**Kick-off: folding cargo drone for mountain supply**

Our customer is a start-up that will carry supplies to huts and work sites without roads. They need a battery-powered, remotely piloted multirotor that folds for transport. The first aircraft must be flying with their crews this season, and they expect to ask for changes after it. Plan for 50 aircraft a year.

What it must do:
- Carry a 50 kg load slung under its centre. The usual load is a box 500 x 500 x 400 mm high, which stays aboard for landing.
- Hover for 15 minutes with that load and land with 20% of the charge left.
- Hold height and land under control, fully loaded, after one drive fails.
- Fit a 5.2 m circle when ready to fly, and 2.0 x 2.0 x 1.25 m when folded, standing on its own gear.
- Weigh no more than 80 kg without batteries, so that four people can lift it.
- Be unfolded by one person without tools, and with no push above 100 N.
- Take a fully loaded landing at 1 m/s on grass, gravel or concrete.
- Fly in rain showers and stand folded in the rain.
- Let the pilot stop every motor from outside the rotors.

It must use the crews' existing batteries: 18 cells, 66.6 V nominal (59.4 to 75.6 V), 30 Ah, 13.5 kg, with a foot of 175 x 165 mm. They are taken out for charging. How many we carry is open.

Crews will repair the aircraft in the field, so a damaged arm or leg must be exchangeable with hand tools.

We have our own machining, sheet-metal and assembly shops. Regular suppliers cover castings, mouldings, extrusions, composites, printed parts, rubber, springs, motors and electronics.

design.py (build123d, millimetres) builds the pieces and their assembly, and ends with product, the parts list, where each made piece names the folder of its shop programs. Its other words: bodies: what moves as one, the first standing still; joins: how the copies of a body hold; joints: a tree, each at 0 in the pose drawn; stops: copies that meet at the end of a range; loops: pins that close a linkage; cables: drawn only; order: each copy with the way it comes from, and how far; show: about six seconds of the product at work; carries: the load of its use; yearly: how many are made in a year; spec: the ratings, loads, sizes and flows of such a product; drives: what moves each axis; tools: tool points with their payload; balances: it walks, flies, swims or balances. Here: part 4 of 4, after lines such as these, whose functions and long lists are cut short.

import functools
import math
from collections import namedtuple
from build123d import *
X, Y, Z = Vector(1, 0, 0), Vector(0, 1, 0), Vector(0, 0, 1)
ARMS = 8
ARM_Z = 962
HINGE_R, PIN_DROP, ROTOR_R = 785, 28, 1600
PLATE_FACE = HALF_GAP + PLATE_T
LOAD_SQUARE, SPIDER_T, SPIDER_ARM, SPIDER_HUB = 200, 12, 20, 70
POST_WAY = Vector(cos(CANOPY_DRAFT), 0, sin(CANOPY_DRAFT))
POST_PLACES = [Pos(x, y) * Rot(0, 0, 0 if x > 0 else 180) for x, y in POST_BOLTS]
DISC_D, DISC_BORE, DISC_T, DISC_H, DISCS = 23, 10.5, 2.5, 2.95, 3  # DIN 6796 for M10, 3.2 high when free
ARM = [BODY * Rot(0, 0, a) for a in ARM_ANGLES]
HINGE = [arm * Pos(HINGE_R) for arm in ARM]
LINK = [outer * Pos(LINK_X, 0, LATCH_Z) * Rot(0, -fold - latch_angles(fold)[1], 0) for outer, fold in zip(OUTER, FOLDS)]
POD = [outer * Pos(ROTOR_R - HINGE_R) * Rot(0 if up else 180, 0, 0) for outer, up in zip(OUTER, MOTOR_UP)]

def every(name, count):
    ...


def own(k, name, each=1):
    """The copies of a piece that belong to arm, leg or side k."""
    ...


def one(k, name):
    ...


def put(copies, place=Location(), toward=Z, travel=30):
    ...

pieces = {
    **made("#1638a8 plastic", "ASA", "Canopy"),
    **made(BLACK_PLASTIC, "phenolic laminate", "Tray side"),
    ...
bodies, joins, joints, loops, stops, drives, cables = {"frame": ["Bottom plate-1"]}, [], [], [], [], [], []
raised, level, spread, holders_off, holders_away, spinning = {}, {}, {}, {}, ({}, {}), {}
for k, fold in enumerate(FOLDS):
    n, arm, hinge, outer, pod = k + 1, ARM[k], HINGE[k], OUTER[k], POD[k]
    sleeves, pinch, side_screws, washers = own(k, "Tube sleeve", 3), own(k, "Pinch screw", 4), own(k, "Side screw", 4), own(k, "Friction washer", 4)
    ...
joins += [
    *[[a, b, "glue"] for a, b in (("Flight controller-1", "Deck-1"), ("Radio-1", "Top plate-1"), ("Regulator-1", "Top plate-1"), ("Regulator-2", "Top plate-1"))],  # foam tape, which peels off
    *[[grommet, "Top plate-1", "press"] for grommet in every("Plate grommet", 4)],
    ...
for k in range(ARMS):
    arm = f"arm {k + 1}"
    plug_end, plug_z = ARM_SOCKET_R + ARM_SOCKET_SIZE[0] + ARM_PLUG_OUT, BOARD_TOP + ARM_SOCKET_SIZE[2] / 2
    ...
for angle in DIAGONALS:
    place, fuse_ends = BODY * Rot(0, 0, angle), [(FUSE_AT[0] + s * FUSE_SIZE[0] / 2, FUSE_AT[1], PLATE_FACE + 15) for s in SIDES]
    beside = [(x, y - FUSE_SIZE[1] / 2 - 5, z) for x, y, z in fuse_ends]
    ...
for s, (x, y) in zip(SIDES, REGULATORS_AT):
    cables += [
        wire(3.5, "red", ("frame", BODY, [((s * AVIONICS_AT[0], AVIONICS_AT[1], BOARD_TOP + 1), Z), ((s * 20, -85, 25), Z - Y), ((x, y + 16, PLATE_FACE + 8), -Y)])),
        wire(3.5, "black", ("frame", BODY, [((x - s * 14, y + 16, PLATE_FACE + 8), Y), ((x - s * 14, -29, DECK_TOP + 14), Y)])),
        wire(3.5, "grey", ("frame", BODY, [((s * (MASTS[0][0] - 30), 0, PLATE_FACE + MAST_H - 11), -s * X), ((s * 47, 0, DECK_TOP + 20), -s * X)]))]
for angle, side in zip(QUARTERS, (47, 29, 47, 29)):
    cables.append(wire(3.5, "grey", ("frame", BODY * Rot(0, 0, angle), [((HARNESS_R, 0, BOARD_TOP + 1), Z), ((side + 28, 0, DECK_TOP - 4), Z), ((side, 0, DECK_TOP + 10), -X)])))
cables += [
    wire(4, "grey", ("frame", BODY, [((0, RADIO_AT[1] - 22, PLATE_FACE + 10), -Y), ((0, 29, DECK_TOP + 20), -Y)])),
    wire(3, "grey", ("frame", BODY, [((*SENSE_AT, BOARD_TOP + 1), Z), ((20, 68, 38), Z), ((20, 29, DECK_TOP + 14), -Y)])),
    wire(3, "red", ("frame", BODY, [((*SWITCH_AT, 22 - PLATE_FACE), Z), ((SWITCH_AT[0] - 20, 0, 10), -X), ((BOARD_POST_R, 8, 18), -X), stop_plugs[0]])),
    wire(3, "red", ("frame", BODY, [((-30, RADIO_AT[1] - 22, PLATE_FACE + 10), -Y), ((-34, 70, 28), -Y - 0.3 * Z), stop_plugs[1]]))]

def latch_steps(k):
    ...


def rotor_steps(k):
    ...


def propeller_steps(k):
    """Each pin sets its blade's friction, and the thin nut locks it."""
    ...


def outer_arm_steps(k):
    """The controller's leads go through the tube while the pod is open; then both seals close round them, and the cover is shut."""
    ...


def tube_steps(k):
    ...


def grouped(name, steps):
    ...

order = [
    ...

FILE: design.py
    *[step for k in range(ARMS) for step in (
        grouped(f"rotor set {k + 1}", rotor_steps(k)), grouped(f"tube set {k + 1}", tube_steps(k)), grouped(f"propeller {k + 1}", propeller_steps(k)),
        grouped(f"controller {k + 1}", [{"put": [one(k, "Pod cover")]}, put(one(k, "Speed controller"), POD[k])]), grouped(f"outer arm {k + 1}", outer_arm_steps(k)),
        put(one(k, "Arm plug"), ARM[k], X, HINGE_R - 60), put(f"@outer arm {k + 1}", HINGE[k], X, 60), put(one(k, "Hinge pin"), HINGE[k], -Y, 90),
        *[put(disc, HINGE[k], Y, 25) for disc in own(k, "Hinge washer", DISCS)], put(one(k, "Hinge nut"), HINGE[k], Y, 15),
        grouped(f"latch {k + 1}", latch_steps(k)), put(f"@latch {k + 1}", LINK[k], X, 30), put(one(k, "Lever pin"), HINGE[k], Y, 32), put(one(k, "Link pin"), HINGE[k], Y, 25),
        put(one(k, "Lead grip"), ARM[k], -X, 15))],
    put("Deck-1"), put(every("Deck screw", 4)), put(["Flight controller-1", "Radio-1", *every("Regulator", 2)]),
    put("Canopy-1", travel=130), *[put(one(k, "Canopy screw"), place, POST_WAY, 14) for k, place in enumerate(POST_PLACES)],
    {"put": ["Far strap-1", "Near strap-1"], "in_place": "tied"}]

product = {
    "name": "Folding eight-rotor cargo drone", "yearly": 50,
    "pieces": pieces, "bodies": bodies, "joins": joins, "joints": joints, "loops": loops, "stops": stops, "drives": drives, "cables": cables, "order": order,
    "balances": True,
    "tools": [{"on": "Load eye-1", "at": [0, 0, ARM_Z - PLATE_FACE - SPIDER_T - 41], "payload_kg": 50}],
    "carries": [{"on": ["Load eye-1"], "newtons": 490}],
    "show": [
        {"move": raised, "seconds": 1.6}, {"move": level, "seconds": 0.4}, {"move": holders_off, "seconds": 0.5}, *[{"move": holders, "seconds": 0.4} for holders in holders_away],
        {"move": spread, "seconds": 0.8}, {"light": True, "seconds": 0.2}, {"move": spinning, "seconds": 2.2, "steady": True}],
    "spec": {"grams": 62600, "volts": 66.6}}
